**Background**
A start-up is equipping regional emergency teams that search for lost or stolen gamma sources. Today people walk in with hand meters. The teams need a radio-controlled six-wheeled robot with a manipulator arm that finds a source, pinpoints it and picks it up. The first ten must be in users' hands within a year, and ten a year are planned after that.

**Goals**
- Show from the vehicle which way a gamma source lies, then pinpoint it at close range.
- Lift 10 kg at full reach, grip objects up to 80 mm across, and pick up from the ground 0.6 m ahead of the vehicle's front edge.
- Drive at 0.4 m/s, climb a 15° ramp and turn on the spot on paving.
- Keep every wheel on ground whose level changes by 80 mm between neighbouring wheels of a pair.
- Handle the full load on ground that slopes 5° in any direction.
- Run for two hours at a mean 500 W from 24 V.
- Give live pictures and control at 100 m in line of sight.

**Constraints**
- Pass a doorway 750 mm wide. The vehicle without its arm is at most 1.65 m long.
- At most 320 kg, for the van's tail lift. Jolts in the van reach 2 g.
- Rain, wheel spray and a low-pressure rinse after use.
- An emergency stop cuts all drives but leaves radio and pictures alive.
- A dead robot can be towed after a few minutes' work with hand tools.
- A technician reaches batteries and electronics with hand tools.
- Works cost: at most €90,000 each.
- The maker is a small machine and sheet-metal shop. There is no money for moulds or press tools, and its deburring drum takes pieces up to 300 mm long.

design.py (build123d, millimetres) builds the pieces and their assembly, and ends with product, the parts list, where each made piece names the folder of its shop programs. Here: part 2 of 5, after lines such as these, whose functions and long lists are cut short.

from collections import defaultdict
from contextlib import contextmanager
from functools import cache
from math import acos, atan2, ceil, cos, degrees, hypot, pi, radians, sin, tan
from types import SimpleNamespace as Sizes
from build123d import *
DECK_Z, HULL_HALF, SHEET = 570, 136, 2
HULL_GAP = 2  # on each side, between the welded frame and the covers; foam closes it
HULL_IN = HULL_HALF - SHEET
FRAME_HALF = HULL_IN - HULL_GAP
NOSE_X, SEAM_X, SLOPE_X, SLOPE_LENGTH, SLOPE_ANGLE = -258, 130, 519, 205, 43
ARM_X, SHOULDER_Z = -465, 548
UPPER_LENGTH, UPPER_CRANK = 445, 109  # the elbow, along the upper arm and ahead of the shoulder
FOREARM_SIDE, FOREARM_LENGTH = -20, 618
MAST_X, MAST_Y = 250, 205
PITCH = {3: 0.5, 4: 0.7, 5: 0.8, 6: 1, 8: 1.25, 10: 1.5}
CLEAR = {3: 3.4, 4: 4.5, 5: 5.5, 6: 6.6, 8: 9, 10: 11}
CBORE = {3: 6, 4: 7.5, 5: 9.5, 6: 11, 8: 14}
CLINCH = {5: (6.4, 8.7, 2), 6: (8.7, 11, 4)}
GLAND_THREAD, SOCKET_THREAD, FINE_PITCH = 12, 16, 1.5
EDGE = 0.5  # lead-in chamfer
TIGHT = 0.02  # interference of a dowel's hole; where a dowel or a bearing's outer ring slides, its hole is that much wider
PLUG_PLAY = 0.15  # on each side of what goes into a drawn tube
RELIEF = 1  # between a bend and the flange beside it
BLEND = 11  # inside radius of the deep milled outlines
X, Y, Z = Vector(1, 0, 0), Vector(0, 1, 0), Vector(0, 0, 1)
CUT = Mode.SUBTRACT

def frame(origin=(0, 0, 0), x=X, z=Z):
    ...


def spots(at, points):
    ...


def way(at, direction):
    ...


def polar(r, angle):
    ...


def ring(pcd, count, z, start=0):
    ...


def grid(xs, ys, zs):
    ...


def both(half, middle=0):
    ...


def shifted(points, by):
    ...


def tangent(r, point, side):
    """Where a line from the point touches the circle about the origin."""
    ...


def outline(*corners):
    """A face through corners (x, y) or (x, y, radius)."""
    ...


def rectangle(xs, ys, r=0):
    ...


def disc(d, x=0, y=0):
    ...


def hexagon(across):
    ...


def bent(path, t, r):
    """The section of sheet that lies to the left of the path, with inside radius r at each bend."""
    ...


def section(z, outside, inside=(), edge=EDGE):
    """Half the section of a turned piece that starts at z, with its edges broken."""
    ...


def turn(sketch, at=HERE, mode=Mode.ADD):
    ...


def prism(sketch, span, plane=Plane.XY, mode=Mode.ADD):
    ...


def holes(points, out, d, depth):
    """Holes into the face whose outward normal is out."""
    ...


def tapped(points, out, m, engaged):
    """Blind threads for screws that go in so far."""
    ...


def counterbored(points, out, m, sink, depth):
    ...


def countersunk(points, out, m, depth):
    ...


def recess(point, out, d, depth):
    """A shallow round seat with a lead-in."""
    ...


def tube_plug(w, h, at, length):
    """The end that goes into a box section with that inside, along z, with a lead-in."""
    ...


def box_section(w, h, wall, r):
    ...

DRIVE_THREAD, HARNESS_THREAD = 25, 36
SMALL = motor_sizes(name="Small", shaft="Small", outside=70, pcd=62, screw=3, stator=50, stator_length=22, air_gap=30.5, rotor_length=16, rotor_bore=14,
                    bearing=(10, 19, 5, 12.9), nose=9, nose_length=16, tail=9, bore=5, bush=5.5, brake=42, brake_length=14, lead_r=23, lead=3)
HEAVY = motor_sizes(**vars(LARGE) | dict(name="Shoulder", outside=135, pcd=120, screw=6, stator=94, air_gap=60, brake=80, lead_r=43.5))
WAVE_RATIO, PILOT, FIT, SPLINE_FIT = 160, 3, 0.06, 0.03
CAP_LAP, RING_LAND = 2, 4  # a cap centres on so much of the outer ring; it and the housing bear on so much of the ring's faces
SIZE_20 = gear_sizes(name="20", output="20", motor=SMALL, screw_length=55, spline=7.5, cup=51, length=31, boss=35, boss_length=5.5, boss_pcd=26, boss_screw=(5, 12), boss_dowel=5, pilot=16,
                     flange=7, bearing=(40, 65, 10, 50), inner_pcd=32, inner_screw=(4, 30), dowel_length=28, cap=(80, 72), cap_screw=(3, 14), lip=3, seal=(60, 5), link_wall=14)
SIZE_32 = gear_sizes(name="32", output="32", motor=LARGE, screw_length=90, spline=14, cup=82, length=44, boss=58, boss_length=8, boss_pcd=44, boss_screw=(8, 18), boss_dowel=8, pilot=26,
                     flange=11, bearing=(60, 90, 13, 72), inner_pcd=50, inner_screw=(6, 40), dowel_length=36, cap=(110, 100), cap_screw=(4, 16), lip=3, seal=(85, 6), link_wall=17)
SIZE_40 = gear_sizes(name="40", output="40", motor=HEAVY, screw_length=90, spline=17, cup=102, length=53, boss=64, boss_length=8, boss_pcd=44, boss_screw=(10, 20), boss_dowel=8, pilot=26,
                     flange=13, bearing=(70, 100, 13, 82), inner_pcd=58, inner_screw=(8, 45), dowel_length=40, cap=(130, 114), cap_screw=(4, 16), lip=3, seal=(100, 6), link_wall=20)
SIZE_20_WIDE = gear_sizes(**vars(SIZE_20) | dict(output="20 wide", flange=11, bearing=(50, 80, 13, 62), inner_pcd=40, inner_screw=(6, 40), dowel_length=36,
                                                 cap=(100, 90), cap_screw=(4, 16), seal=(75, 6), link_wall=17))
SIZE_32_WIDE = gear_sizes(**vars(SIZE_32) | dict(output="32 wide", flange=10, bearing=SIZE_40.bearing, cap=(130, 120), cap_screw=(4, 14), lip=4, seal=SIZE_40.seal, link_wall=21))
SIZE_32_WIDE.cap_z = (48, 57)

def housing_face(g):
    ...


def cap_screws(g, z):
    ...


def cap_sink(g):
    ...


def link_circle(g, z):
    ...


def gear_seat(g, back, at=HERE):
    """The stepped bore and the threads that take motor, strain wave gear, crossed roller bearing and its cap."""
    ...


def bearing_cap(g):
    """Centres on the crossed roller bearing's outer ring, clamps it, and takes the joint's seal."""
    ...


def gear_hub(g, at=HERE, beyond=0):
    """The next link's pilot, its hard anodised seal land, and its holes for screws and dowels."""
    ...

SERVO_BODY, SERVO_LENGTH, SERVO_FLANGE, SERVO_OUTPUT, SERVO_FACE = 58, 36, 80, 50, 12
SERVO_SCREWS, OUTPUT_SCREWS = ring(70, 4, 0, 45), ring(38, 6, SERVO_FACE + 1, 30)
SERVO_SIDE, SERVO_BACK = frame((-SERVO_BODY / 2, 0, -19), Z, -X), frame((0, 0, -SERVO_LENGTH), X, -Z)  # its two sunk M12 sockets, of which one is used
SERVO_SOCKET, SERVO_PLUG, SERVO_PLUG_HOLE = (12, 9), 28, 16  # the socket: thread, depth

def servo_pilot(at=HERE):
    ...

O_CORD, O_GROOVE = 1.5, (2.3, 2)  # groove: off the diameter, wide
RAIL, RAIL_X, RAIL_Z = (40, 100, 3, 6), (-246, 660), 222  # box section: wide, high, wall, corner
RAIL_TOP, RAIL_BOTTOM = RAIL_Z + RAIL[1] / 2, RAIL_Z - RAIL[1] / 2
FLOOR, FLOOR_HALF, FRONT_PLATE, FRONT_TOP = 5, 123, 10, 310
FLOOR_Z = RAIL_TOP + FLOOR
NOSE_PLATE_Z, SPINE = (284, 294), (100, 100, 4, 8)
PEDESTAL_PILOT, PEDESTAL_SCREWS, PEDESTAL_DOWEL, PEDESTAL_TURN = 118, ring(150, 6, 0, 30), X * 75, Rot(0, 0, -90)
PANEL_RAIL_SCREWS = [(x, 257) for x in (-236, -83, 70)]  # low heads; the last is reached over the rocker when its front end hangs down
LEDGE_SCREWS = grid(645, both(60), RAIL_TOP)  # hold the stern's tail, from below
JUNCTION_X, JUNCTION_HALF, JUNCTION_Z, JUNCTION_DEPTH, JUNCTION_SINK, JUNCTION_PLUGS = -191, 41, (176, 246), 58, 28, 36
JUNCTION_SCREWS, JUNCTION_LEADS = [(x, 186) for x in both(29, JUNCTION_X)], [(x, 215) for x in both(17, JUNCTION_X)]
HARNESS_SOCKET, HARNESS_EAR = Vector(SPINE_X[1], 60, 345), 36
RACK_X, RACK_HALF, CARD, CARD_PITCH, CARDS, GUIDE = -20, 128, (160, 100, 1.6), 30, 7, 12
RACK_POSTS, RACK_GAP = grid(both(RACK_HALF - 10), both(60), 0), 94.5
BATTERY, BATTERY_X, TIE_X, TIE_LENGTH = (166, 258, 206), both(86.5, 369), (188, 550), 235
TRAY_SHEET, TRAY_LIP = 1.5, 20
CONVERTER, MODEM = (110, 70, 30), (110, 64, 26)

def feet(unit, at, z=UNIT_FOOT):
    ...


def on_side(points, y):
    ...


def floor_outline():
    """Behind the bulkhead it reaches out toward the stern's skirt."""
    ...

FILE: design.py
# ---------------------------------------------------------------- hull
FLANGE, NOSE_PANEL_HALF, NOSE_BOTTOM, SKIRT_Z = 25, 78, FRONT_TOP - 8, 252
TAIL_X, TAIL_Z = SLOPE_X + SLOPE_LENGTH * cos(radians(SLOPE_ANGLE)), DECK_Z - SLOPE_LENGTH * sin(radians(SLOPE_ANGLE))
SLOPE = Pos(SLOPE_X, 0, DECK_Z) * Rot(0, SLOPE_ANGLE, 0)
PANEL_SCREWS = [(NOSE_X + 15, DECK_Z - 15), (-60, DECK_Z - 15), (SEAM_X - 15, DECK_Z - 15)] + [(x, z) for x in (NOSE_X + 15, SEAM_X - 15) for z in (455, 335)]
REST_X, REST_HIGH, REST_SCREWS = 10, 40, grid(10, both(35), DECK_Z)
CLIP_SCREW = PANEL_SCREWS[3]  # on the left it also holds the side camera's cable
SHELF_SCREWS, CAMERA_BRACKET_SCREWS = grid(both(35), -105, DECK_Z), grid((-218, -180), -116, DECK_Z)
BULKHEAD_SLOT = (both(100), (RAIL_BOTTOM, 520))
# The seam: a bulkhead, welded to the frame, has the container screwed to its front, and the stern's frame to its back, on a foam gasket.
BULKHEAD, SEAM_GAP, STERN_FRAME, SEAM_LAND = 4, 4, 5, 17
STERN_FRAME_X = SEAM_X + BULKHEAD + SEAM_GAP
STERN_X = STERN_FRAME_X + STERN_FRAME
EAR_HALF, EAR_BOTTOM, SEAM_SCREWS = 163, 385, [(y, z) for y in both(152) for z in (424, 488, 552)]  # behind its flange the stern is as wide as the container
BULKHEAD_SCREWS = [(y, z) for y in both(112) for z in (310, 410, 510)] + [(y, 540) for y in both(45)]
FOAM, SPACER = 1.5, 10  # a gasket's thickness over its gap; across the spacers that keep the gap
WIPER_GAP, WIPER = 5, 6.9  # between the floor's edge and the stern's skirt, and the free width of the foam there
PLATE_SCREWS = [(x, z) for x in (293, 383) for z in (483, 528)]  # shut the holes for a type plate
DECK_ROW_X = 164
DECK_SOCKETS, DECK_BUSHES = grid(DECK_ROW_X, (-68, -28, 25, 70), DECK_Z), grid(DECK_ROW_X, both(108), DECK_Z)
CROSS_PLATE_SCREWS, STERN_WHIP = grid(both(56, MAST_X), (-10, 100), DECK_Z) + grid(MAST_X - 56, -116, DECK_Z), Vector(474, -62, DECK_Z)
HATCH_X, HATCH_HALF, HATCH_SCREWS, GASKET, HATCH_SHEET = (24, 201), 128, grid((33, 191), (-115, 0, 115), 0), 2, 4
HATCH_Z = 0.8 * GASKET  # as squeezed
HATCH_FACE = HATCH_Z + HATCH_SHEET
RADIO_X, RADIO_HALF, RADIO_HIGH, RADIO_SCREWS = (42, 168), 112, 52, grid((50, 160), both(104), 0)
TRANSMITTER, TRANSMITTER_AT, RADIO_LEADS = (90, 60, 25), Pos(105, 0, HATCH_FACE) * Rot(0, 0, 90), 80  # supply and video on the left, the aerial's cable on the right
STOP_BUTTON, ISOLATOR, CHARGE_SOCKET = grid(TAIL_X, (-70, 10, 80), 380)
VENTS, VENT_BARB = grid(TAIL_X, both(112), 400), 22  # the batteries' gas leaves the hull here


def on_seam(points, x):
    return [Vector(x, y, z) for y, z in points]


def harness_notch():
    return rectangle(both(HARNESS_EAR - 8, HARNESS_SOCKET.Y), (RAIL_BOTTOM, HARNESS_SOCKET.Z + HARNESS_EAR - 8), 20)


def make_container():
    """Open below, as are the ways of its cables. It stays on for service: it is bedded in sealant on front plate and bulkhead, and its corner reliefs are filled with it."""
    t, corner, flange_z = SHEET, 2 * SHEET + RELIEF, DECK_Z - FLANGE
    with BuildPart() as part:
        prism(bent([(SEAM_X, FLOOR_Z + 1), (SEAM_X, DECK_Z), (NOSE_X, DECK_Z), (NOSE_X, NOSE_BOTTOM)], t, t), both(FRAME_HALF - corner), Plane.XZ)
        prism(bent([(FRAME_HALF, flange_z), (FRAME_HALF, DECK_Z), (-FRAME_HALF, DECK_Z), (-FRAME_HALF, flange_z)], t, t), (NOSE_X + corner, SEAM_X - corner), Plane.YZ)
        for x, side, foot in ((NOSE_X, 1, FRONT_TOP + 1), (SEAM_X, -1, FLOOR_Z + 1)):
            prism(bent([(x + side * FLANGE, side * FRAME_HALF), (x, side * FRAME_HALF), (x, -side * FRAME_HALF), (x + side * FLANGE, -side * FRAME_HALF)], t, t), (foot, flange_z - t))
            prism(rectangle(both(FRAME_HALF), (flange_z, DECK_Z - corner)), (x, x + side * t), Plane.YZ)  # closes the upper corners
        for side in (1, -1):
            holes(on_side(PANEL_SCREWS, side * FRAME_HALF), Y * side, CLINCH[5][0], t)
        holes(REST_SCREWS + SHELF_SCREWS + CAMERA_BRACKET_SCREWS, Z, CLINCH[5][0], t)
        holes(on_seam(BULKHEAD_SCREWS, SEAM_X), X, CLINCH[5][0], t)
        prism(harness_notch(), (NOSE_X, NOSE_X + t), Plane.YZ, CUT)
        prism(rectangle(*BULKHEAD_SLOT, 15), (SEAM_X - t, SEAM_X), Plane.YZ, CUT)
    return part.part


def make_nose_panel():
    """Doubles the container's front behind the arm."""
    with BuildPart() as part:
        prism(rectangle(both(NOSE_PANEL_HALF), (NOSE_BOTTOM, DECK_Z - 2 * SHEET), 1) - harness_notch(), (0, 1))
    return part.part


def make_side_panel():
    """It draws up from behind rocker and junction box; with the middle wheel off, the cards then slide out on the right."""
    with BuildPart() as part:
        prism(rectangle((NOSE_X, SEAM_X - 1.5), (RAIL_BOTTOM, DECK_Z), 4), (0, SHEET))
        prism(rectangle(both(JUNCTION_HALF + 1, JUNCTION_X), (RAIL_BOTTOM - 10, JUNCTION_Z[1] + 1), 4), (0, SHEET), mode=CUT)
        holes(PANEL_SCREWS + PANEL_RAIL_SCREWS, -Z, CLEAR[5] + 0.5, SHEET)
    return part.part


def make_panel_gasket():
    """A closed frame of closed-cell EPDM foam, stuck to the container's flanges, the front plate's edge and the rail, up to the bulkhead"""
    outside = rectangle((NOSE_X + SHEET, SEAM_X), (JUNCTION_Z[1] + 2, DECK_Z - SHEET), 1)
    with BuildPart() as part:
        prism(outside - rectangle((NOSE_X + FLANGE, SEAM_X - FLANGE), (RAIL_TOP - RAIL[3], DECK_Z - FLANGE), 4), (0, FOAM * HULL_GAP))
        holes(PANEL_SCREWS + PANEL_RAIL_SCREWS, -Z, SPACER, FOAM * HULL_GAP)
    return part.part


def make_low_screw():
    with BuildPart() as part:
        turn(section(-16, [(4, 5, -15.5), (5, 0), (9, 1.2), (9, 8.4, 1.5)], edge=0))
        prism(hexagon(3), (0.2, 1.5), mode=CUT)
    return part.part


def seam_hoop(inside, top, *foot, inset=0):
    """The hull's section with an ear on each side, open below; foot: the corners of a leg's end, from the inside outward."""
    half = [(inside, top, 15), *foot, (HULL_HALF - inset, EAR_BOTTOM + inset, 5), (EAR_HALF - inset, EAR_BOTTOM + 20 + inset, 5), (EAR_HALF - inset, DECK_Z - inset, 5)]
    return outline(*half, *[(-y, *rest) for y, *rest in half[::-1]])


def stern_hoop(inset=0):
    inside = HULL_HALF - SEAM_LAND
    return seam_hoop(inside, DECK_Z - SEAM_LAND, (inside, FLOOR_Z), (HULL_HALF - inset, FLOOR_Z), inset=inset)


def make_bulkhead():
    """Its toes take the rails between them when the frame is tacked; its legs are then welded tight to floor and rails."""
    ((_, inside), (_, top)), step, low = BULKHEAD_SLOT, FLOOR_HALF + 0.5, RAIL_TOP - RAIL[3] - 4
    with BuildPart() as part:
        prism(seam_hoop(inside, top, (inside, FLOOR_Z), (step, FLOOR_Z), (step, RAIL_TOP), (FRAME_HALF, RAIL_TOP, RAIL[3]), (FRAME_HALF, low), (HULL_HALF, low)), (0, BULKHEAD))
        holes(SEAM_SCREWS + BULKHEAD_SCREWS, -Z, CLEAR[5] + 1, BULKHEAD)
    return part.part


def make_seam_gasket():
    """Closed-cell EPDM foam, stuck to the bulkhead"""
    with BuildPart() as part:
        prism(stern_hoop(2), (0, FOAM * SEAM_GAP))
        holes(SEAM_SCREWS, -Z, SPACER, FOAM * SEAM_GAP)
    return part.part


def make_skirt_wiper():
    """Closed-cell EPDM foam, stuck round the floor's edge: goes on from the seam gasket's ends, and bears on the inside of the stern's skirt"""
    squeeze = WIPER - WIPER_GAP
    with BuildPart() as part:
        prism(rectangle((SEAM_X + BULKHEAD, TAIL_X - SHEET + squeeze), both(HULL_IN + squeeze)) - floor_outline(), (0, FLOOR))
    return part.part


def make_stern_side():
    with BuildPart() as part:
        prism(outline((STERN_X, SKIRT_Z), (TAIL_X, SKIRT_Z, 4), (TAIL_X, TAIL_Z, 4), (SLOPE_X, DECK_Z, 4), (STERN_X, DECK_Z)), (0, SHEET))
        holes(PLATE_SCREWS, -Z, 3, SHEET)
    return part.part


def make_stern_frame():
    """The stern's flange: keeps its open end square under the mast, and stands on the floor."""
    with BuildPart() as part:
        prism(stern_hoop(), (0, STERN_FRAME))
        holes(SEAM_SCREWS, -Z, 5, STERN_FRAME)
    return part.part


def make_stern_ledge():
    """With the frame's feet it seats the stern on the floor, and it takes the tail's two screws"""
    with BuildPart() as part:
        prism(rectangle((RAIL_X[1] - 25, TAIL_X - SHEET), both(HULL_IN)), (0, 8))
        holes(shifted(LEDGE_SCREWS, -Z * RAIL_TOP), -Z, 6, 8)
    return part.part


def make_stern_deck():
    with BuildPart() as part:
        prism(bent([(TAIL_X, SKIRT_Z), (TAIL_X, TAIL_Z), (SLOPE_X, DECK_Z), (STERN_X, DECK_Z)], SHEET, SHEET), both(HULL_IN), Plane.XZ)
        prism(rectangle(both(70, sum(HATCH_X) / 2), both(RADIO_HALF), 10), (-SHEET, 0), Plane(SLOPE), CUT)
        holes(spots(SLOPE, HATCH_SCREWS), way(SLOPE, Z), CLINCH[5][0], SHEET)
        holes(DECK_SOCKETS + DECK_BUSHES + [STERN_WHIP], Z, SOCKET_THREAD + 0.5, SHEET)
        holes(CROSS_PLATE_SCREWS, Z, CLINCH[6][0], SHEET)
        holes([STOP_BUTTON, ISOLATOR], X, 22.5, SHEET)
        holes([CHARGE_SOCKET], X, SOCKET_THREAD + 0.5, SHEET)
        holes(VENTS, X, GLAND_THREAD + 0.5, SHEET)
    return part.part


def make_hatch_gasket():
    with BuildPart() as part:
        prism(rectangle(HATCH_X, both(HATCH_HALF), 6) - rectangle(both(70, sum(HATCH_X) / 2), both(RADIO_HALF), 10), (0, GASKET))
        holes(HATCH_SCREWS, -Z, 6, GASKET)
    return part.part


def make_hatch():
    with BuildPart() as part:
        prism(rectangle(HATCH_X, both(HATCH_HALF), 6), (0, HATCH_SHEET))
        holes(HATCH_SCREWS, -Z, CLEAR[5] + 0.5, HATCH_SHEET)
        holes(RADIO_SCREWS, -Z, CLEAR[4], HATCH_SHEET)
        holes(feet(TRANSMITTER, TRANSMITTER_AT, -HATCH_FACE), -Z, 4, HATCH_SHEET)
        holes(grid(sum(RADIO_X) / 2, both(RADIO_LEADS), 0), -Z, 18, HATCH_SHEET)
    return part.part


def make_radio_box():
    with BuildPart() as part:
        prism(rectangle(RADIO_X, both(RADIO_HALF), 8), (0, RADIO_HIGH))
        chamfer(part.edges().group_by(Axis.Z)[-1], 4)
        prism(rectangle((RADIO_X[0] + 4, RADIO_X[1] - 4), both(RADIO_HALF - 4), 24), (0, RADIO_HIGH - 5), mode=CUT)
        tapped(RADIO_SCREWS, -Z, 4, 9)
    return part.part


def make_junction_box():
    """x along the hull, y up, z outward from the rail."""
    with BuildPart() as part:
        prism(rectangle(both(JUNCTION_HALF), JUNCTION_Z, 4), (0, JUNCTION_DEPTH))
        prism(rectangle(both(35), (196, JUNCTION_Z[1] - 10), 8), (0, JUNCTION_DEPTH - 5), mode=CUT)
        counterbored([(x - JUNCTION_X, y, JUNCTION_DEPTH) for x, y in JUNCTION_SCREWS], Z, 5, JUNCTION_SINK, JUNCTION_DEPTH)
        holes([(x - JUNCTION_X, JUNCTION_Z[1], JUNCTION_PLUGS) for x, _ in JUNCTION_LEADS], Y, DRIVE_THREAD, 18)
    return part.part


def make_arm_rest():
    """The elbow of the folded arm lies on it, at the end of the shoulder's range."""
    top, dip = REST_HIGH, REST_HIGH - 6
    with BuildPart() as part:
        prism(outline((-68, 0), (68, 0), (68, top, 18), (44, top, 6), (30, dip, 12), (6, dip, 12), (-8, top, 6), (-68, top, 20)), both(34), Plane.YZ)
        holes(shifted(REST_SCREWS, -Vector(REST_X, 0, DECK_Z)), -Z, CLEAR[5], 14)
        holes(shifted(REST_SCREWS, -Vector(REST_X, 0, DECK_Z - 14)), -Z, CBORE[5], 30)
    return part.part


def make_shelf():
    with BuildPart() as part:
        prism(rectangle(both(55), (-245, -88), 3), (0, 8))
        prism(rectangle(both(45), (-235, -125), 8), (5, 8), mode=CUT)
        countersunk(shifted(SHELF_SCREWS, Z * (8 - DECK_Z)), Z, 5, 8)
    return part.part


def make_battery_vent():
    with BuildPart() as part:
        turn(section(-VENT_BARB, [(6, -8), (GLAND_THREAD, 0), (17, 6), (17, 13, 8)], edge=0.3))
    return part.part


def make_stop_button():
    with BuildPart() as part:
        turn(section(-36, [(20, -14), (22, 0), (30, 10), (18, 16), (40, 24), (40, 26, 29)]))
    return part.part


def make_isolator():
    with BuildPart() as part:
        turn(section(-36, [(20, -14), (22, 0), (34, 12)]))
        prism(rectangle(both(5), both(22), 3), (12, 30))
    return part.part


def whip(length):
    with BuildPart() as part:
        turn(section(-12, [(SOCKET_THREAD, 0), (22, 4), (13, 26), (11, 9, 0.4 * length), (9, 5, 0.45 * length), (5, length)], edge=0.3))
    return part.part


# ---------------------------------------------------------------- batteries and card rack
BATTERY_POSTS = grid(0, both(95), BATTERY[2])
CARD_XS = [CARD_PITCH * (k - (CARDS - 1) / 2) for k in range(CARDS)]
CONVERTER_AT, MODEM_AT = Pos(-50, 0, 0) * Rot(0, 0, 90), Pos(50, 0, 0) * Rot(0, 0, 90)
RETAINER_SCREWS, CARD_SLOT, CARD_ROW = both(RACK_HALF - 23), (2, 3), 31
BRAKE_PLUG_X, CAN_PLUG_YS, VIDEO_PLUG = -41.5, (24, 38), (44, -21)


def make_battery():
    with BuildPart() as part:
        prism(rectangle(both(BATTERY[0] / 2), both(BATTERY[1] / 2), 6), (0, BATTERY[2]))
        with Locations(*BATTERY_POSTS):
            Cylinder(9, 20)
    return part.part


def make_battery_tray():
    t, x, y = TRAY_SHEET, BATTERY[0] / 2 + 2 * TRAY_SHEET, BATTERY[1] / 2 + 2 * TRAY_SHEET
    with BuildPart() as part:
        prism(bent([(-x, TRAY_LIP), (-x, 0), (x, 0), (x, TRAY_LIP)], t, t), both(y - 2 * t - RELIEF), Plane.XZ)
        prism(bent([(-y, TRAY_LIP), (-y, 0), (y, 0), (y, TRAY_LIP)], t, t), both(x - 2 * t - RELIEF), Plane.YZ)
    return part.part


def make_battery_clamp():
    with BuildPart() as part:
        prism(bent([(-20, 20), (-20, 0), (20, 0), (20, 20)], 3, 3), (TIE_X[0] - 15, TIE_X[1] + 12), Plane.YZ)
        holes(grid(TIE_X, 0, 0), -Z, CLEAR[8], 3)
    return part.part


def make_card_guide():
    """Used twice, slots facing; the upper one carries converter and modem."""
    with BuildPart() as part:
        prism(rectangle(both(RACK_HALF), both(CARD[0] / 2 + 0.3)), (0, GUIDE))
        for x in CARD_XS:
            prism(rectangle(both(CARD_SLOT[0] / 2, x), both(CARD[0])), (GUIDE - CARD_SLOT[1], GUIDE), mode=CUT)
        counterbored(RACK_POSTS, -Z, 5, 4, GUIDE)
        holes(feet(CONVERTER, CONVERTER_AT, 0) + feet(MODEM, MODEM_AT, 0), -Z, 4, GUIDE)
        for side in (1, -1):
            tapped(grid(RETAINER_SCREWS, side * (CARD[0] / 2 + 0.3), GUIDE / 2), Y * side, 4, 10)
    return part.part


def make_rack_post():
    with BuildPart() as part:
        prism(disc(10) - disc(6), (0, RACK_GAP))
    return part.part


def make_card_retainer():
    with BuildPart() as part:
        prism(rectangle(both(RACK_HALF - 13), (0.5, GUIDE + 1), 2), (0, SHEET))
        holes(grid(RETAINER_SCREWS, GUIDE / 2, 0), -Z, CLEAR[4], SHEET)
    return part.part


def card():
    """A 100 x 160 Eurocard."""
    with BuildPart() as part:
        prism(rectangle(both(CARD[0] / 2), both(CARD[1] / 2)), (0, CARD[2]))
    return part.part


def make_drive_board():
    return card()


def make_control_board():
    return card()


# ---------------------------------------------------------------- arm
# In a link's frame y runs along the link, x is its upper side and z its left.
PEDESTAL_Z = 383  # the height of the first joint's z = 0
DRUM_R, TURRET_Z, TURRET_FOOT, TURRET_PAD = 74, (-64, 50), 46, (76, 33)
BAND_R, BAND_SEAM, BAND_HOLES = DRUM_R - 1, 36, range(-93, 124, 72)  # the band round the turret, beside the shoulder drum, and the angles of its holes
SHOULDER_GEAR = Pos(0, 0, 26)
TURRET_GEAR = frame((PEDESTAL_Z - SHOULDER_Z, 0, 0), Y, X)
TURRET_BOTTOM = PEDESTAL_Z - SHOULDER_Z + SIZE_32_WIDE.front + 1
TURRET_SOCKET = Vector(0, -HEAVY.cable_r, TURRET_Z[0] - 5)
STAY, STAY_EYE, STAY_SCREWS = 8, Vector(-135, -TURRET_FOOT, 104), grid(TURRET_BOTTOM + 6, -TURRET_FOOT, (4, 36))
TURRET_LID_SCREWS = [Vector(*polar(DRUM_R - 3.3, a), TURRET_Z[0]) for a in range(-120, 121, 48)] + grid(TURRET_BOTTOM + 6, both(36), TURRET_Z[0])
TOP_BOX_SCREWS = grid(TURRET_PAD[0], both(27), both(27))
DRUM_Z, COVER_D, COVER_SCREWS_2 = (52, 145), 160, ring(150, 8, 145, 10)
COVER_JACKS = [polar(75, a) for a in (1, 136, 181, 316)]
BOX, BOX_Z, BOX_Y, SPIGOT = (70, 75, 4, 4), (58, 133), (70, 335), 60  # the upper arm's tube, bonded on its spigots with epoxy
BOX_SCREWS = [(x, y) for x in both(24) for y in (12, 46)]
DRUM_SCREWS = [Vector(*polar(88, a), BOX_Z[1]) for a in (167, 180)]  # beside the cover, for the harness's ties
DUCT, DUCT_Y, DUCT_SCREWS, HARNESS = (35, 25, 2), (62, 345), (140, 265), 16
ELBOW_R, ELBOW_Z, ELBOW_GEAR = 62.5, (28, 140), Pos(0, 0, 50) * Rot(180, 0, 0)
ELBOW_SCREWS, ELBOW_SOCKET = ring(117.6, 8, ELBOW_Z[1], 22.5), Vector(-49, -62, 118)
BLOCK_HALF, BLOCK_FRONT, BLOCK_LUG, BLOCK_LID = 46, 66, -74, ring(110, 6, -46)
BLOCK_GEAR = Pos(0, 0, -FOREARM_SIDE) * ELBOW_GEAR
BLOCK_SCREWS, CLIP_SCREWS = grid(both(39), BLOCK_FRONT, both(39)), grid(ELBOW_R, 25, both(12, 20))
BLOCK_DOWELS = [Vector(22 * side, BLOCK_FRONT, 38 * side) for side in (1, -1)]
FLANGE_THICK, FOREARM_SOCKET_X = 10, -60
ROLL_Y = 154
ROLL_GEAR = frame((0, ROLL_Y, 0), -Z, Y)
ROLL_BACK = BLOCK_FRONT + FLANGE_THICK - ROLL_Y
ROLL_SCREWS = ring(79, 6, ROLL_BACK)
FOREARM_D, FOREARM_FIT, FOREARM_Z, FOREARM_LAP = 90, 80, (170, 351), 18  # along the roll joint's z
WRIST_Z = FOREARM_LENGTH - ROLL_Y
HEAD_FLAT, CHEEK_Y, CHEEK_R, CHEEK_Z, FAR_CHEEK_Z = 36, (-99, -53), 35, (54, 78), (-82, -72)
CHEEK_SCREWS, CHEEK_SEAT = [(x, y) for x in both(16) for y in (-84, -67)], 59
CHEEK_DOWELS = [(0, y) for y in (-87, -63)]
CHEEK_LID_SCREWS = [(*polar(CHEEK_R - 4, a),) for a in (40, 90, 140)] + [(x, y) for x in both(CHEEK_R - 4) for y in (-4, -29, -54, -88)] + [(x, -95) for x in (-20, 0, 20)]
FORE_DUCT_Y, FORE_DUCT_SCREWS = (350, 500), (375, 470)
WRIST_R, WRIST_FOOT, WRIST_GEAR, WRIST_BACK, WRIST_CAP_BACK = 40, 42, Pos(0, 0, -3), -50, -71
WRIST_CAP_SCREWS, WRIST_SOCKET = grid(both(32), 34, WRIST_BACK), Vector(0, WRIST_FOOT, (WRIST_BACK + WRIST_CAP_BACK) / 2)
WRIST_PLUG_ANGLE = 30  # the plug lies low and close to the hand's sleeve, so that the camera's lead and the hand's loop pass over it
WRIST_OUTLET = frame(WRIST_SOCKET, -X, Y) * Rot(0, 0, WRIST_PLUG_ANGLE)
WRIST_PLATE, WRIST_PLATE_SCREWS = ((4, 40), (-38, 22), 3), grid(WRIST_R, (14, 34), (-32, 16))
WRIST_RING_SCREWS = [frame(Vector(*polar(WRIST_R, a), SIZE_20.cap_z[0] + 4), Z, Vector(*polar(1, a))) for a in range(15, 375, 30)]  # round the bearing's cap
HAND_Y = 80
HAND_SERVO = frame((0, HAND_Y, 0), X, Y)
WRIST_BEARING = (20, 32, 7, 23.8)


def radial(z):
    """Six screws round the forearm: the place of each head, with z pointing outward."""
    return [frame(Vector(*polar(FOREARM_D / 2, a), z), Z, Vector(*polar(1, a))) for a in range(30, 390, 60)]


FOREARM_SCREWS = radial(FOREARM_Z[0] + FOREARM_LAP / 2), radial(FOREARM_Z[1] - FOREARM_LAP / 2)


def blended(sketch, *corners, r=BLEND):
    fillet([sketch.vertices().sort_by_distance((*c, 0))[0] for c in corners], r)


def make_pedestal():
    g, foot = SIZE_32_WIDE, NOSE_PLATE_Z[1] - PEDESTAL_Z
    with BuildPart() as part:
        turn(section(foot - PILOT + 0.2, [(PEDESTAL_PILOT, foot), (168, foot + 10), (g.cap[0], housing_face(g)), (g.bearing[1] - TIGHT, g.bearing_z[0])]))
        gear_seat(g, foot - PILOT + 0.2)
        holes(shifted(PEDESTAL_SCREWS, Z * foot), -Z, CLEAR[8], 10)
        holes([PEDESTAL_DOWEL + Z * foot], -Z, 8 + TIGHT, 10)
    return part.part


def make_pedestal_cap():
    """One JS7 bore centres it on the pedestal and takes the turret's bearing. Its lip clamps the outer ring to the pedestal's spigot with 48 kN; the arm's bending asks for 16."""
    g = SIZE_32_WIDE
    back, top = g.cap_z
    with BuildPart() as part:
        turn(section(back, [(g.cap[0], top), (110, g.front)], [(g.bearing[1], g.bearing_z[1]), (g.bearing[1] - 2 * RING_LAND, g.bearing_z[1] + g.lip), (g.seal[0], g.front)]))
        counterbored(cap_screws(g, top), Z, g.cap_screw[0], cap_sink(g), top - back)
    return part.part


def turret_outline(r=DRUM_R):
    with BuildSketch() as sketch:
        Circle(r)
        add(rectangle((TURRET_BOTTOM, -40), both(TURRET_FOOT)))
        blended(sketch, (-58, TURRET_FOOT), (-58, -TURRET_FOOT))
    return sketch.sketch


def make_turret():
    g = SIZE_40
    seat = PEDESTAL_Z - SHOULDER_Z + SIZE_32_WIDE.seat
    with BuildPart() as part:
        prism(turret_outline(), (TURRET_Z[0], BAND_SEAM))
        prism(turret_outline(BAND_R), (BAND_SEAM, TURRET_FOOT))
        prism(disc(2 * BAND_R), (BAND_SEAM, TURRET_Z[1]))
        for angle in BAND_HOLES:
            holes([(*polar(BAND_R, angle), (BAND_SEAM + TURRET_Z[1]) / 2)], Vector(*polar(1, angle)), 5.5, 3)
        with BuildSketch(Plane.XY.offset(-TURRET_PAD[1])) as pad:
            Circle(DRUM_R)
            add(rectangle((40, TURRET_PAD[0]), both(TURRET_PAD[1])))
            blended(pad, (66, TURRET_PAD[1]), (66, -TURRET_PAD[1]))
        extrude(amount=2 * TURRET_PAD[1])
        turn(section(20, [(g.cap[0], housing_face(g))]), SHOULDER_GEAR)
        gear_hub(SIZE_32_WIDE, TURRET_GEAR, 10)
        gear_seat(g, TURRET_Z[0] - SHOULDER_GEAR.position.Z, SHOULDER_GEAR)
        # A channel for the first joint's screw heads, and holes for the driver above them
        prism(rectangle((seat, -30), both(41), BLEND), (TURRET_Z[0], 29.5), mode=CUT)
        holes(spots(TURRET_GEAR, link_circle(SIZE_32_WIDE, TURRET_PAD[0] + SHOULDER_Z - PEDESTAL_Z)[0]), X, 13, 20)
        tapped(TURRET_LID_SCREWS, -Z, 3, 6)
        tapped(TOP_BOX_SCREWS, X, 3, 6)
        tapped(STAY_SCREWS, -Y, 4, 8)
    return part.part


def make_turret_lid():
    with BuildPart() as part:
        prism(turret_outline(), (-5, 0))
        holes(shifted(TURRET_LID_SCREWS, -Z * TURRET_Z[0]), Z, CLEAR[3], 5)
        holes([(0, TURRET_SOCKET.Y, 0)], Z, SOCKET_THREAD, 5)
    return part.part


def make_harness_stay():
    """The harness is pressed into its eye and slides there, which keeps the shoulder's loop from the front tyres"""
    (x, _, z), foot = STAY_EYE, TURRET_BOTTOM
    with BuildPart() as part:
        prism(outline((foot, -6, 3), (foot + 20, -6, 3), (foot + 20, 56, 20), (x + 22, z + 22, 16), (x - 22, z + 22, 20), (x - 22, z - 22, 20), (x + 17, z - 22, 6), (foot, 44, 10)), (0, STAY))
        prism(disc(HARNESS + 6, x, z) + rectangle(both(HARNESS / 2 - 1, x), (z, z + 30)), (0, STAY), mode=CUT)
        holes([(p.X, p.Z, 0) for p in STAY_SCREWS], -Z, CLEAR[4], STAY)
    return part.part


def make_top_box():
    with BuildPart() as part:
        prism(rectangle(both(32), both(32), 5), (0, 14))
        chamfer(part.edges().group_by(Axis.Z)[-1], 1)
        holes([(0, 0, 0)], -Z, 56, 10)
        counterbored([(p.Y, p.Z, 14) for p in TOP_BOX_SCREWS], Z, 3, 4, 14)
    return part.part

def box_spigot(x, y, sense):
    """The end that goes into the upper arm's tube, with its threads."""
    middle, half = sum(BOX_Z) / 2, BOX[1] / 2 - BOX[2] - PLUG_PLAY
    tube_plug(BOX[0] - 2 * BOX[2], BOX[1] - 2 * BOX[2], frame((x, y, middle), X, Y * sense), SPIGOT)
    holes([(x, y + sense * SPIGOT, middle)], Y * sense, 38, 70)
    for side in (1, -1):
        tapped([(x + u, y + sense * v, middle + side * half) for u, v in BOX_SCREWS], Z * side, 5, 12)


def make_shoulder_drum():
    g, front = SIZE_40, -UPPER_CRANK - BOX[0] / 2
    floor = SHOULDER_GEAR.position.Z + g.front + 1
    with BuildPart() as part:
        with BuildSketch(Plane.XY.offset(BOX_Z[0])) as side:
            Circle(DRUM_R)
            knee = (front, BOX_Y[0] - 14)
            add(outline((0, 0), (-44, 50), (front + BOX[0], BOX_Y[0]), (front, BOX_Y[0]), (*knee, 10), tangent(DRUM_R, knee, 1)))
            blended(side, (-50, 54))
        extrude(amount=BOX[1])
        prism(disc(2 * DRUM_R), (DRUM_Z[0], BOX_Z[1]))
        prism(disc(COVER_D), (BOX_Z[1], DRUM_Z[1]))
        holes([Z * DRUM_Z[0]], -Z, 133, floor - DRUM_Z[0])
        recess(Z * DRUM_Z[1], Z, 130, DRUM_Z[1] - SHOULDER_GEAR.position.Z - g.seat)
        gear_hub(g, SHOULDER_GEAR)
        box_spigot(-UPPER_CRANK, BOX_Y[0], 1)
        tapped(COVER_SCREWS_2, Z, 4, 7)
        tapped(DRUM_SCREWS, Z, 5, 8)
    return part.part


def round_cover(d, spigot, dish, boss, screws, m, jacks=()):
    """A dished cover with a central boss; z = 0 lies on its drum. jacks: threads to press it off."""
    spigot -= 0.1
    with BuildPart() as part:
        turn(section(-5, [(spigot, -3.5), (spigot - O_GROOVE[0], O_GROOVE[1] - 3.5), (spigot, 0), (d, 7), (boss, 11), (boss, boss - 4, 13)], [(spigot - 10, 0), (0, 13)], 0.3))
        turn(Plane.XZ * outline((boss / 2, 4), (dish / 2 - 2, 4), (dish / 2 - 2, 5), (dish / 2, 7), (boss / 2, 7)), mode=CUT)
        counterbored([(p.X, p.Y, 7) for p in screws], Z, m, m, 7)
        for point in jacks:
            holes([(*point, 7)], Z, m, 7)
    return part.part


def make_shoulder_cover():
    return round_cover(COVER_D, 130, 130, 34, COVER_SCREWS_2, 4, COVER_JACKS)


def make_elbow_cover():
    return round_cover(2 * ELBOW_R + 2, SIZE_32.outside + SPLINE_FIT, 104, 30, ELBOW_SCREWS, 3)


def make_upper_arm():
    """z along it, y to the arm's right."""
    length, face = BOX_Y[1] - BOX_Y[0], BOX[1] / 2
    with BuildPart() as part:
        prism(box_section(*BOX), (0, length))
        for side in (1, -1):
            holes([(u, side * face, z) for u, v in BOX_SCREWS for z in (v, length - v)], Y * side, CLEAR[5], BOX[2])
        holes([(0, -face, y - BOX_Y[0]) for y in DUCT_SCREWS], -Y, 4, BOX[2])
    return part.part


def make_arm_duct():
    """A channel, open toward the back, into which the finished harness is laid."""
    w, h, wall = DUCT
    with BuildPart() as part:
        prism(rectangle(both(w / 2), both(h / 2)) - rectangle((wall - w / 2, w), both(h / 2 - wall)), DUCT_Y)
        holes(grid(0, DUCT[1] / 2, DUCT_SCREWS), Y, CLEAR[4], DUCT[2])
        holes(grid(0, -DUCT[1] / 2, DUCT_SCREWS), -Y, 8, DUCT[2])
    return part.part


def make_duct_grommet():
    """Slit, to take the harness from the side, and keep it off the duct's edge."""
    w, h, wall = DUCT
    with BuildPart() as part:
        prism(rectangle((wall - w / 2, w / 2), both(h / 2 - wall), 1) - disc(HARNESS) - rectangle((0, w), both(1)), (-8, 0))
    return part.part


def make_elbow_housing():
    g, half, end = SIZE_32, BOX[0] / 2, BOX_Y[1] - UPPER_LENGTH
    with BuildPart() as part:
        with BuildSketch(Plane.XY.offset(BOX_Z[0])) as side:
            Circle(ELBOW_R)
            add(outline((half, 0), (-ELBOW_R, 0), (-ELBOW_R, ELBOW_SOCKET.Y), (-half, ELBOW_SOCKET.Y), (-half, end), (half, end)))
            blended(side, (half, -52))
        extrude(amount=BOX[1])
        for span in ((ELBOW_Z[0], BOX_Z[0]), (BOX_Z[1], ELBOW_Z[1])):
            prism(disc(2 * ELBOW_R), span)
        turn(section(15, [(g.cap[0], housing_face(g))]), ELBOW_GEAR)
        gear_seat(g, ELBOW_GEAR.position.Z - ELBOW_Z[1], ELBOW_GEAR)
        box_spigot(0, end, -1)
        tapped(ELBOW_SCREWS, Z, 3, 6)
        holes([ELBOW_SOCKET], -Y, SOCKET_THREAD, 12.5)
        holes([ELBOW_SOCKET], -Y, SOCKET_THREAD - FINE_PITCH, 16)
        holes([ELBOW_SOCKET + X * 2], -Y, 10, 50)
    return part.part


def make_elbow_block():
    g, top = SIZE_32, (ELBOW_R, -14)
    floor = BLOCK_GEAR.position.Z - g.front - 1
    with BuildPart() as part:
        with BuildSketch(Plane.XY.offset(-BLOCK_HALF)) as side:
            Circle(ELBOW_R)
            add(outline((0, 0), tangent(ELBOW_R, top, -1), top, (ELBOW_R, 34), (BLOCK_HALF, BLOCK_FRONT), (BLOCK_LUG, BLOCK_FRONT), (BLOCK_LUG, 50), (-40, 32)))
            blended(side, (-50, 37))
        extrude(amount=2 * BLOCK_HALF)
        holes([Z * BLOCK_HALF], Z, 112, BLOCK_HALF - floor)
        holes([-Z * BLOCK_HALF], -Z, 98, BLOCK_HALF + BLOCK_GEAR.position.Z - g.seat)
        gear_hub(g, BLOCK_GEAR)
        prism(rectangle((FOREARM_SOCKET_X - 7, -20), both(7), 6.5), (-BLOCK_FRONT, 11 - BLOCK_FRONT), Plane.XZ, CUT)  # the leads' way
        tapped(BLOCK_SCREWS, Y, 6, 10)
        holes(BLOCK_DOWELS, Y, 6 - TIGHT, 10)
        tapped(BLOCK_LID, -Z, 3, 6)
        tapped(CLIP_SCREWS, X, 3, 5)
    return part.part


def make_block_lid():
    with BuildPart() as part:
        prism(disc(120), (-4, 0))
        holes(shifted(BLOCK_LID, Z * BLOCK_HALF), Z, CLEAR[3], 4)
    return part.part


def make_cable_clip():
    with BuildPart() as part:
        prism(outline((0, -6), (28, -6, 8), (28, 19, 8), (5, 19), (5, 31), (0, 31)), (-22, 46))
        prism(rectangle((0, 23), (-2, 15)), (-22, 46), mode=CUT)
        holes(shifted(CLIP_SCREWS, X * (5 - ELBOW_R)), X, CLEAR[3], 5)
    return part.part


def make_forearm_flange():
    """In the roll joint's frame, where y points to the forearm's underside."""
    h, lug, back = BLOCK_HALF, -BLOCK_LUG, ROLL_BACK - FLANGE_THICK
    with BuildPart() as part:
        prism(outline((-h, -h, 6), (h, -h, 6), (h, h, 6), (15, h, 8), (15, lug, 6), (-15, lug, 6), (-15, h, 8), (-h, h, 6)), (back, ROLL_BACK))
        turn(section(back, [(SMALL.outside - FIT, ROLL_BACK + PILOT)]))
        holes([Z * back], -Z, 60, FLANGE_THICK + PILOT)
        countersunk(shifted(ROLL_SCREWS, -Z * FLANGE_THICK), -Z, 5, FLANGE_THICK)
        holes(spots(ROLL_GEAR.inverse(), BLOCK_SCREWS), -Z, CLEAR[6], FLANGE_THICK)
        holes(spots(ROLL_GEAR.inverse(), BLOCK_DOWELS), -Z, 6 + TIGHT, FLANGE_THICK)
        holes([(0, -FOREARM_SOCKET_X, back)], -Z, SOCKET_THREAD, FLANGE_THICK)
    return part.part


def make_roll_housing():
    with BuildPart() as part:
        turn(section(ROLL_BACK, [(88, SIZE_20_WIDE.length - 3), (SIZE_20_WIDE.cap[0], housing_face(SIZE_20_WIDE))]))
        gear_seat(SIZE_20_WIDE, ROLL_BACK)
        tapped(ROLL_SCREWS, -Z, 5, 10)
    return part.part


def make_roll_hub():
    g, end = SIZE_20_WIDE, FOREARM_Z[0] + FOREARM_LAP
    with BuildPart() as part:
        turn(section(g.front + 1, [(78, FOREARM_Z[0] - 22), (FOREARM_D, FOREARM_Z[0]), (FOREARM_FIT - FIT, end)], [(0, g.seat), (66, end)]))
        gear_hub(g)
        for at in FOREARM_SCREWS[0]:
            holes([at.position], way(at, Z), 4, 13)
    return part.part


def make_forearm_tube():
    a, b = FOREARM_Z
    with BuildPart() as part:
        turn(section(a, [(FOREARM_D, b)], [(FOREARM_FIT, a + FOREARM_LAP + 1), (FOREARM_FIT - 2, b - FOREARM_LAP - 1), (FOREARM_FIT, b)]))
        for at in FOREARM_SCREWS[0] + FOREARM_SCREWS[1]:
            countersunk([at.position], way(at, Z), 4, 6)
        holes([(FOREARM_D / 2, 0, y - ROLL_Y) for y in FORE_DUCT_SCREWS], X, 4, 7)
    return part.part


def make_wrist_head():
    back, end = FOREARM_Z[1] - FOREARM_LAP, WRIST_Z + CHEEK_Y[1]
    with BuildPart() as part:
        turn(section(back, [(FOREARM_FIT - FIT, FOREARM_Z[1]), (FOREARM_D, end - 9), (FOREARM_D, FOREARM_D - 18, end)], [(66, FOREARM_Z[1] + 6), (52, end - 5), (0, end)]))
        for side in (1, -1):
            prism(rectangle(sorted((side * HEAD_FLAT, side * FOREARM_D)), both(FOREARM_D)), (WRIST_Z + CHEEK_Y[0], end), mode=CUT)
            holes([(side * HEAD_FLAT, x, WRIST_Z + y) for x, y in CHEEK_SCREWS], X * side, 6, 22)
            holes([(side * HEAD_FLAT, x, WRIST_Z + y) for x, y in CHEEK_DOWELS], X * side, 6 - TIGHT, 12)
        for at in FOREARM_SCREWS[1]:
            holes([at.position], way(at, Z), 4, 13)
    return part.part


def make_forearm_duct():
    """A channel, open below, on the forearm's right."""
    with BuildPart() as part:
        prism(rectangle((-8, 32), (0, 30)) - rectangle((-8, 29), (3, 27)), FORE_DUCT_Y)
        holes(grid(0, 0, FORE_DUCT_SCREWS), -Y, CLEAR[4], 3)
        holes(grid(0, 30, FORE_DUCT_SCREWS), Y, 8, 3)
    return part.part


def cheek_outline(inset=0, r=3):
    half, back = CHEEK_R - inset, CHEEK_Y[0] + inset
    return outline((-half, back, r), (half, back, r), (half, half, half), (-half, half, half))


def make_near_cheek():
    with BuildPart() as part:
        prism(cheek_outline(), CHEEK_Z)
        prism(cheek_outline() & rectangle(both(CHEEK_R), CHEEK_Y), (HEAD_FLAT, CHEEK_Z[0]))
        prism(cheek_outline(8, 8), (CHEEK_SEAT, CHEEK_Z[1]), mode=CUT)
        gear_hub(SIZE_20, WRIST_GEAR)
        holes([(*p, CHEEK_SEAT) for p in CHEEK_SCREWS], Z, CLEAR[6], CHEEK_SEAT - HEAD_FLAT)
        holes([(*p, CHEEK_SEAT) for p in CHEEK_DOWELS], Z, 6 + TIGHT, CHEEK_SEAT - HEAD_FLAT)
        tapped([(*p, CHEEK_Z[1]) for p in CHEEK_LID_SCREWS], Z, 3, 6)
    return part.part


def make_cheek_lid():
    with BuildPart() as part:
        prism(cheek_outline(), (0, 4))
        turn(section(0, [(42, 9), (42, 34, 13), (28, 16), (28, 24, 18)], edge=0))
        holes([(0, 0, 0)], -Z, 26, 9)
        countersunk([(*p, 4) for p in CHEEK_LID_SCREWS], Z, 3, 4)
    return part.part


def make_far_cheek():
    with BuildPart() as part:
        prism(cheek_outline(), FAR_CHEEK_Z)
        prism(cheek_outline() & rectangle(both(CHEEK_R), CHEEK_Y), (FAR_CHEEK_Z[1], -HEAD_FLAT))
        recess(Z * FAR_CHEEK_Z[1], Z, WRIST_BEARING[1] + TIGHT, WRIST_BEARING[2] + EDGE)  # this bearing floats; the crossed rollers locate the wrist
        holes([Z * FAR_CHEEK_Z[1]], Z, WRIST_BEARING[1] - 5, WRIST_BEARING[2] + 1)
        counterbored([(*p, FAR_CHEEK_Z[0]) for p in CHEEK_SCREWS], -Z, 6, -FAR_CHEEK_Z[0] - CHEEK_SEAT, -FAR_CHEEK_Z[0] - HEAD_FLAT)
        holes([(*p, -HEAD_FLAT) for p in CHEEK_DOWELS], Z, 6 + TIGHT, 13)
    return part.part


def wrist_outline():
    return outline((-WRIST_R, WRIST_FOOT, 2), (-WRIST_R, -WRIST_R, WRIST_R), (WRIST_R, -WRIST_R, WRIST_R), (WRIST_R, WRIST_FOOT, 2))


def make_wrist_housing():
    with BuildPart() as part:
        prism(wrist_outline(), (WRIST_BACK, WRIST_R))
        prism(disc(2 * WRIST_R), (WRIST_R, WRIST_GEAR.position.Z + housing_face(SIZE_20)))
        gear_seat(SIZE_20, WRIST_BACK - WRIST_GEAR.position.Z, WRIST_GEAR)
        tapped(shifted(spots(HAND_SERVO, SERVO_SCREWS), Y * (WRIST_FOOT - HAND_Y)), Y, 4, 8)
        tapped(WRIST_CAP_SCREWS, -Z, 4, 8)
        tapped(WRIST_PLATE_SCREWS, X, 3, 3)
    return part.part


def make_bearing_cap_20():
    cap = bearing_cap(SIZE_20)
    with BuildPart() as part:
        add(cap)
        for at in WRIST_RING_SCREWS:
            tapped([at.position], way(at, Z), 3, 4)
    return part.part


def make_wrist_plate():
    ys, zs, thick = WRIST_PLATE
    with BuildPart() as part:
        prism(rectangle(ys, zs, 3), (0, thick))
        holes([(p.Y, p.Z, 0) for p in WRIST_PLATE_SCREWS], -Z, CLEAR[3], thick)
    return part.part


def make_wrist_cap():
    with BuildPart() as part:
        prism(wrist_outline(), (WRIST_CAP_BACK, WRIST_BACK))
        turn(section(FAR_CHEEK_Z[1] - WRIST_BEARING[2], [(WRIST_BEARING[0] + TIGHT / 2, WRIST_BACK - 1), (SMALL.outside - FIT, WRIST_BACK + PILOT)], edge=0.3))
        prism(disc(WRIST_BEARING[0] + 3), (FAR_CHEEK_Z[1], WRIST_CAP_BACK))
        holes([Z * (WRIST_BACK + PILOT)], Z, 62, WRIST_BACK - WRIST_CAP_BACK + PILOT - 2)
        counterbored(shifted(WRIST_CAP_SCREWS, Z * (WRIST_CAP_BACK - WRIST_BACK)), -Z, 4, 9, WRIST_BACK - WRIST_CAP_BACK)
        holes([WRIST_SOCKET], Y, SOCKET_THREAD, 14)
    return part.part


def make_hand_sleeve():
    """Round the hand's actuator, whose plug goes in afterwards through the side; its y points to the arm's right."""
    back = WRIST_FOOT - HAND_Y
    with BuildPart() as part:
        turn(section(back, [(SERVO_FLANGE, 0)], [(SERVO_BODY + 0.2, 0)]))
        holes(SERVO_SCREWS, Z, CLEAR[4], -back)
        holes([(-SERVO_FLANGE / 2, 0, SERVO_SIDE.position.Z)], -X, SERVO_PLUG_HOLE, 13)
    return part.part


# ---------------------------------------------------------------- hand: x to its right, y along it from the wrist's axis, z up
PALM, PALM_Y, PALM_LAP = (60, 60, 5, 5), (100, 236), 18  # a square tube
PALM_INSIDE = PALM[0] - 2 * PALM[2]
PALM_FIT = PALM_INSIDE / 2 - PLUG_PLAY
PALM_SCREWS = [(y, z) for y in (PALM_Y[0] + 9, PALM_Y[1] - 9) for z in both(19)]
TOOL_SERVO = frame((0, HAND_Y, 0), X, Y)
PALM_SOCKET, OPTICS_Y = Vector(0, 130, -PALM[1] / 2), 190
CASE_Y, CASE_HALF, CASE_Z, CASE_ROOM = (246, 307), 46, 17, 12
PINION_X, PINION_Y, MODULE, TEETH, PINION_WIDTH, BACKLASH = 24.75, 276, 1.5, 17, 18, 0.1
PINION_R, TOOTH_PITCH = MODULE * TEETH / 2, pi * MODULE
SLIDER_LENGTH, SLIDER_HALF, SLIDER_PLAY = 24, PINION_X - PINION_R, 0.2  # the rack, with five teeth on each side; its half is to the pitch line
LEAD_SCREW, LEAD_NUT, THRUST_BEARING = 10, (14, 18, 3), (12, 32, 15.9, 17.2)  # M10; the nut: body, flange, its thickness
BEARING_NUT, BEARING_NUT_PITCH, THREAD_RELIEF = (17, 4), 1, (10.4, 2)  # M12 x 1: across flats, high; the relief behind its thread: across, wide
JOURNAL, HEX, PIN, PIN_LENGTH = 14, 9, 6, 50
CRANK, LINK_OFFSET, LINK_Z, LINK_HALF, CRANK_RANGE = 54, (-15, 23), (17.3, 25.3), 6, (-2, 63)
SCREW_RATIO = 2 * pi * PINION_R / PITCH[LEAD_SCREW]  # of lead screw to crank
JAW_X = -PINION_X - CRANK * sin(radians(CRANK_RANGE[0]))
FINGER_LENGTH, PAD, PAD_Y = 165, 3, 35
PINION_AXES, LINK_AXES = grid(both(PINION_X), PINION_Y, 0), grid(both(PINION_X + LINK_OFFSET[0]), PINION_Y + LINK_OFFSET[1], 0)
CASE_SCREWS, CASE_LID_SCREWS = grid(both(20), CASE_Y[0], (-9, 5)), grid(both(39), (CASE_Y[0] + 7, CASE_Y[1] - 7), CASE_Z)
CASE_DOWELS, CASE_LID_SINK = [Vector(-30, CASE_Y[0] + 7, CASE_ROOM), Vector(30, CASE_Y[1] - 7, CASE_ROOM)], 3.2
GEARMOTOR, GEARMOTOR_SCREWS, TANG = (32, 76), ring(25, 4, 0, 45), 6
MOTOR_Y, BEARING_Y = PALM_Y[1] - PALM_LAP, CASE_Y[0] - THRUST_BEARING[2]
GUARD_Z, GUARD_SCREWS = 26, grid((-24, 0, 24), 241, 0)
OIL_SCREWS = shifted(GUARD_SCREWS, Y * 55)  # shut the holes through which the links are oiled
SADDLE_Y, SADDLE_SCREWS, SADDLE_SIDE_SCREWS = (166, 228), grid(0, (180, 212), -PALM[1] / 2), [(y, z) for y in (186, 218) for z in (-50, -70)]
COLLIMATOR_Y, COLLIMATOR_Z, COLLIMATOR_HALF, PROBE_X = (174, 296), (-80, -38), 58, both(26)
SHIELD, PROBE, SHIELD_Y = (34, 56, 12), (8, 24), COLLIMATOR_Y[1] - 10  # across, long, rear wall; across, long
AIM_BOX_Z, AIM_SCREWS, AIM_LID_SCREWS = -112, grid(both(49), (181, 289), 0), grid(both(51), COLLIMATOR_Y[0], (-66, -45))
BOARD, BOARD_SCREWS = (72, 54), grid(both(30), both(21), 0)
BOARD_INLET, BOARD_TUBES = Vector(-1, -22.5, 8), grid((-19, -7, 5, 17), 12.5, 10)


def make_tool_flange():
    """In the hand actuator's frame."""
    face = PALM_Y[0] - HAND_Y
    with BuildPart() as part:
        turn(section(SERVO_FACE, [(78, face)]))
        tube_plug(PALM_INSIDE, PALM_INSIDE, Pos(0, 0, face), PALM_LAP)
        servo_pilot()
        counterbored(shifted(OUTPUT_SCREWS, Z * (face + PALM_LAP - SERVO_FACE - 1)), Z, 4, PALM_LAP - 2, PALM_LAP + 8)
        holes([Z * (face + PALM_LAP)], Z, 24, PALM_LAP)
        for side in (1, -1):
            tapped([(side * PALM_FIT, z, y - HAND_Y) for y, z in PALM_SCREWS[:2]], X * side, 4, 5)
    return part.part


def make_palm_tube():
    face = PALM[0] / 2
    with BuildPart() as part:
        prism(box_section(*PALM), (-PALM_Y[1], -PALM_Y[0]), Plane.XZ)
        for side in (1, -1):
            holes([(side * face, y, z) for y, z in PALM_SCREWS], X * side, CLEAR[4], PALM[2])
        holes(shifted(OPTICS_SCREWS, Vector(0, OPTICS_Y, face)), Z, 4, PALM[2])
        holes(SADDLE_SCREWS, -Z, 4, PALM[2])
        holes([PALM_SOCKET], -Z, GLAND_THREAD, PALM[2])
    return part.part


def make_motor_plug():
    """Holds the gripper's gear motor in the palm tube, takes the lead screw's bearing, and carries the gear case."""
    through = CASE_Y[0] - MOTOR_Y
    with BuildPart() as part:
        prism(rectangle(both(38), both(GUARD_Z), 3), (-CASE_Y[0], -PALM_Y[1]), Plane.XZ)
        tube_plug(PALM_INSIDE, PALM_INSIDE, frame(Y * PALM_Y[1], X, -Y), PALM_LAP)
        holes([Y * MOTOR_Y], -Y, 18, through)
        recess(Y * CASE_Y[0], Y, THRUST_BEARING[1] + TIGHT, THRUST_BEARING[2])
        counterbored(spots(frame(Y * CASE_Y[0], X, Y), GEARMOTOR_SCREWS), Y, 3, through - 5, through)
        counterbored(shifted(CASE_SCREWS, -Y * through), -Y, 4, 6, through)
        for side in (1, -1):
            tapped([(side * PALM_FIT, y, z) for y, z in PALM_SCREWS[2:]], X * side, 4, 5)
            tapped(shifted(GUARD_SCREWS, Z * side * GUARD_Z), Z * side, 3, 6)
    return part.part


def case_outline():
    return rectangle(both(CASE_HALF), CASE_Y, 6)


def slider_y(crank):
    """The rack's middle at that angle of the cranks."""
    return PINION_Y - 2 * TOOTH_PITCH + PINION_R * radians(crank)


def make_gear_case():
    """Filled with grease. The ends of the rack's pocket stop the fingers, open and shut."""
    ends = slider_y(CRANK_RANGE[0]) - SLIDER_LENGTH / 2, slider_y(CRANK_RANGE[1]) + SLIDER_LENGTH / 2
    with BuildPart() as part:
        prism(case_outline(), (-CASE_Z, CASE_ROOM))
        holes(shifted(PINION_AXES, Z * CASE_ROOM), Z, 2 * (PINION_R + MODULE) + 1.5, 2 * CASE_ROOM)
        prism(rectangle(both(SLIDER_HALF + 3.5), ends, 4.5), both(CASE_ROOM), mode=CUT)
        holes(PINION_AXES, Z, JOURNAL + 0.03, CASE_Z)
        holes(shifted(LINK_AXES, Z * CASE_ROOM), Z, PIN + 0.03, CASE_Z + CASE_ROOM)
        holes([Y * CASE_Y[0]], -Y, 22, BEARING_NUT[1] + 0.5)
        holes([Y * CASE_Y[0]], -Y, 13, 10)
        tapped(CASE_SCREWS, -Y, 4, 8)
        tapped(shifted(CASE_LID_SCREWS, Z * (CASE_ROOM - CASE_Z)), Z, 3, 6.2)
        holes(CASE_DOWELS, Z, 4 - TIGHT, 8)
    return part.part


def make_case_lid():
    """Two dowels line its bores up with the case's. The link pins run in the case alone, and pass the lid freely."""
    thick = CASE_Z - CASE_ROOM
    with BuildPart() as part:
        prism(case_outline(), (CASE_ROOM, CASE_Z))
        holes(shifted(PINION_AXES, Z * CASE_Z), Z, JOURNAL + 0.03, thick)
        holes(shifted(LINK_AXES, Z * CASE_Z), Z, PIN + 0.2, thick)
        holes(CASE_DOWELS, -Z, 4 + TIGHT, thick)
        counterbored(CASE_LID_SCREWS, Z, 3, CASE_LID_SINK, thick)
    return part.part


def make_link_guard():
    """Keeps fingers from the cranks, and the cranks and links on their shafts."""
    with BuildPart() as part:
        prism(rectangle(both(38), (PALM_Y[1], CASE_Y[1] - 4), 5), (0, 4))
        holes(GUARD_SCREWS, -Z, CLEAR[3], 4)
        holes(OIL_SCREWS, -Z, 3, 4)
    return part.part


SCREW_THREAD = (6.5, slider_y(CRANK_RANGE[1]) + SLIDER_LENGTH / 2 - 1.5 - CASE_Y[0])


def make_lead_screw():
    """z = 0 is its bearing's front. Its collar takes the grip's pull, a lock nut the push; the thread locks itself."""
    (bore, _, width, _), (groove, wide) = THRUST_BEARING, THREAD_RELIEF
    tang = MOTOR_Y + 2 - CASE_Y[0]
    with BuildPart() as part:
        turn(section(tang, [(11.5, -width - 3), (16, -width), (bore + TIGHT / 2, -wide), (groove, 0), (bore, BEARING_NUT[1]), (LEAD_SCREW - 2, SCREW_THREAD[0]), (LEAD_SCREW, SCREW_THREAD[1])], edge=0.3))
        for side in (1, -1):
            prism(rectangle(sorted((side * TANG / 2, side * 10)), both(10)), (tang, -width - 3.6), mode=CUT)
    return part.part


def make_lead_nut():
    """Pressed into the rack from the front, so that its flange takes the grip."""
    body, flange, thick = LEAD_NUT
    with BuildPart() as part:
        turn(section(2 - SLIDER_LENGTH / 2, [(body + 0.05, SLIDER_LENGTH / 2 - thick), (flange - 0.2, SLIDER_LENGTH / 2 - 0.2)], [(LEAD_SCREW, SLIDER_LENGTH / 2 - 0.2)], 0.3))
    return part.part


def make_grip_rack():
    """z along the lead screw; floor and lid of the gear case keep it from turning."""
    body, flange, thick = LEAD_NUT
    gap = lambda x: TOOTH_PITCH / 4 + BACKLASH / 2 + (x - SLIDER_HALF) * tan(radians(20))
    root, tip, half = SLIDER_HALF - 1.25 * MODULE, SLIDER_HALF + MODULE, CASE_ROOM - SLIDER_PLAY
    with BuildPart() as part:
        prism(rectangle(both(tip), both(half)), both(SLIDER_LENGTH / 2))
        for side in (1, -1):
            for z in (TOOTH_PITCH * (k + 0.5) for k in range(-3, 3)):
                prism(outline(*[(side * x, z + end * gap(x)) for x, end in ((root, -1), (tip + 1, -1), (tip + 1, 1), (root, 1))]), both(CASE_ROOM), Plane.XZ, CUT)
        holes([Z * SLIDER_LENGTH / 2], Z, body, SLIDER_LENGTH)
        holes([Z * SLIDER_LENGTH / 2], Z, flange, thick)
    return part.part


def gear_outline():
    """Involute teeth, the first of them on +x."""
    base, root, tip = PINION_R * cos(radians(20)), PINION_R - 1.25 * MODULE, PINION_R + MODULE
    involute = lambda r: tan(acos(min(base / r, 1))) - acos(min(base / r, 1))
    half = lambda r: degrees(pi / 2 / TEETH - BACKLASH / 2 / PINION_R + involute(PINION_R) - involute(r))
    radii, edges = [base + (tip - base) * k / 4 for k in range(5)], []
    for middle in (360 * k / TEETH for k in range(TEETH)):
        up, down = ([polar(r, middle + side * half(r)) for r in radii] for side in (-1, 1))
        following = polar(base, middle + 360 / TEETH - half(base))
        feet = [polar(root + 0.3, middle + half(base)), polar(root + 0.3, middle + 360 / TEETH - half(base))]
        edges += [Edge.make_spline([Vector(*p) for p in up]), Edge.make_three_point_arc(up[-1], polar(tip, middle), down[-1]), Edge.make_spline([Vector(*p) for p in down[::-1]]),
                  Edge.make_line(down[0], feet[0]), Edge.make_three_point_arc(feet[0], polar(root, middle + 180 / TEETH), feet[1]), Edge.make_line(feet[1], following)]
    return Face(Wire(edges))


def pinion_hub_section():
    return section(-LINK_Z[0], [(JOURNAL - 0.02, 0.15 - CASE_ROOM), (20, CASE_ROOM - 0.15), (JOURNAL - 0.02, LINK_Z[0])], edge=0.3)


def make_pinion():
    with BuildPart() as part:
        prism(gear_outline(), both(PINION_WIDTH / 2))
        turn(pinion_hub_section())
        prism(hexagon(HEX + 0.04), both(LINK_Z[1]))
    return part.part


def make_crank():
    r = LINK_HALF
    with BuildPart() as part:
        prism(outline((-10.5, -10.5, 10.5), (10.5, -10.5, 10.5), (10.5, 4, 10), (r, 14, 12), (r, CRANK + r, r), (-r, CRANK + r, r), (-r, 14, 12), (-10.5, 4, 10)), LINK_Z)
        prism(hexagon(HEX), LINK_Z, mode=CUT)
        holes([(0, CRANK, LINK_Z[1])], Z, PIN - 0.03, LINK_Z[1] - LINK_Z[0])
    return part.part


def make_guide_link():
    with BuildPart() as part:
        prism(rectangle(both(LINK_HALF), (-LINK_HALF, CRANK + LINK_HALF), LINK_HALF), LINK_Z)
        holes(grid(0, (0, CRANK), LINK_Z[1]), Z, PIN - 0.03, LINK_Z[1] - LINK_Z[0])
    return part.part
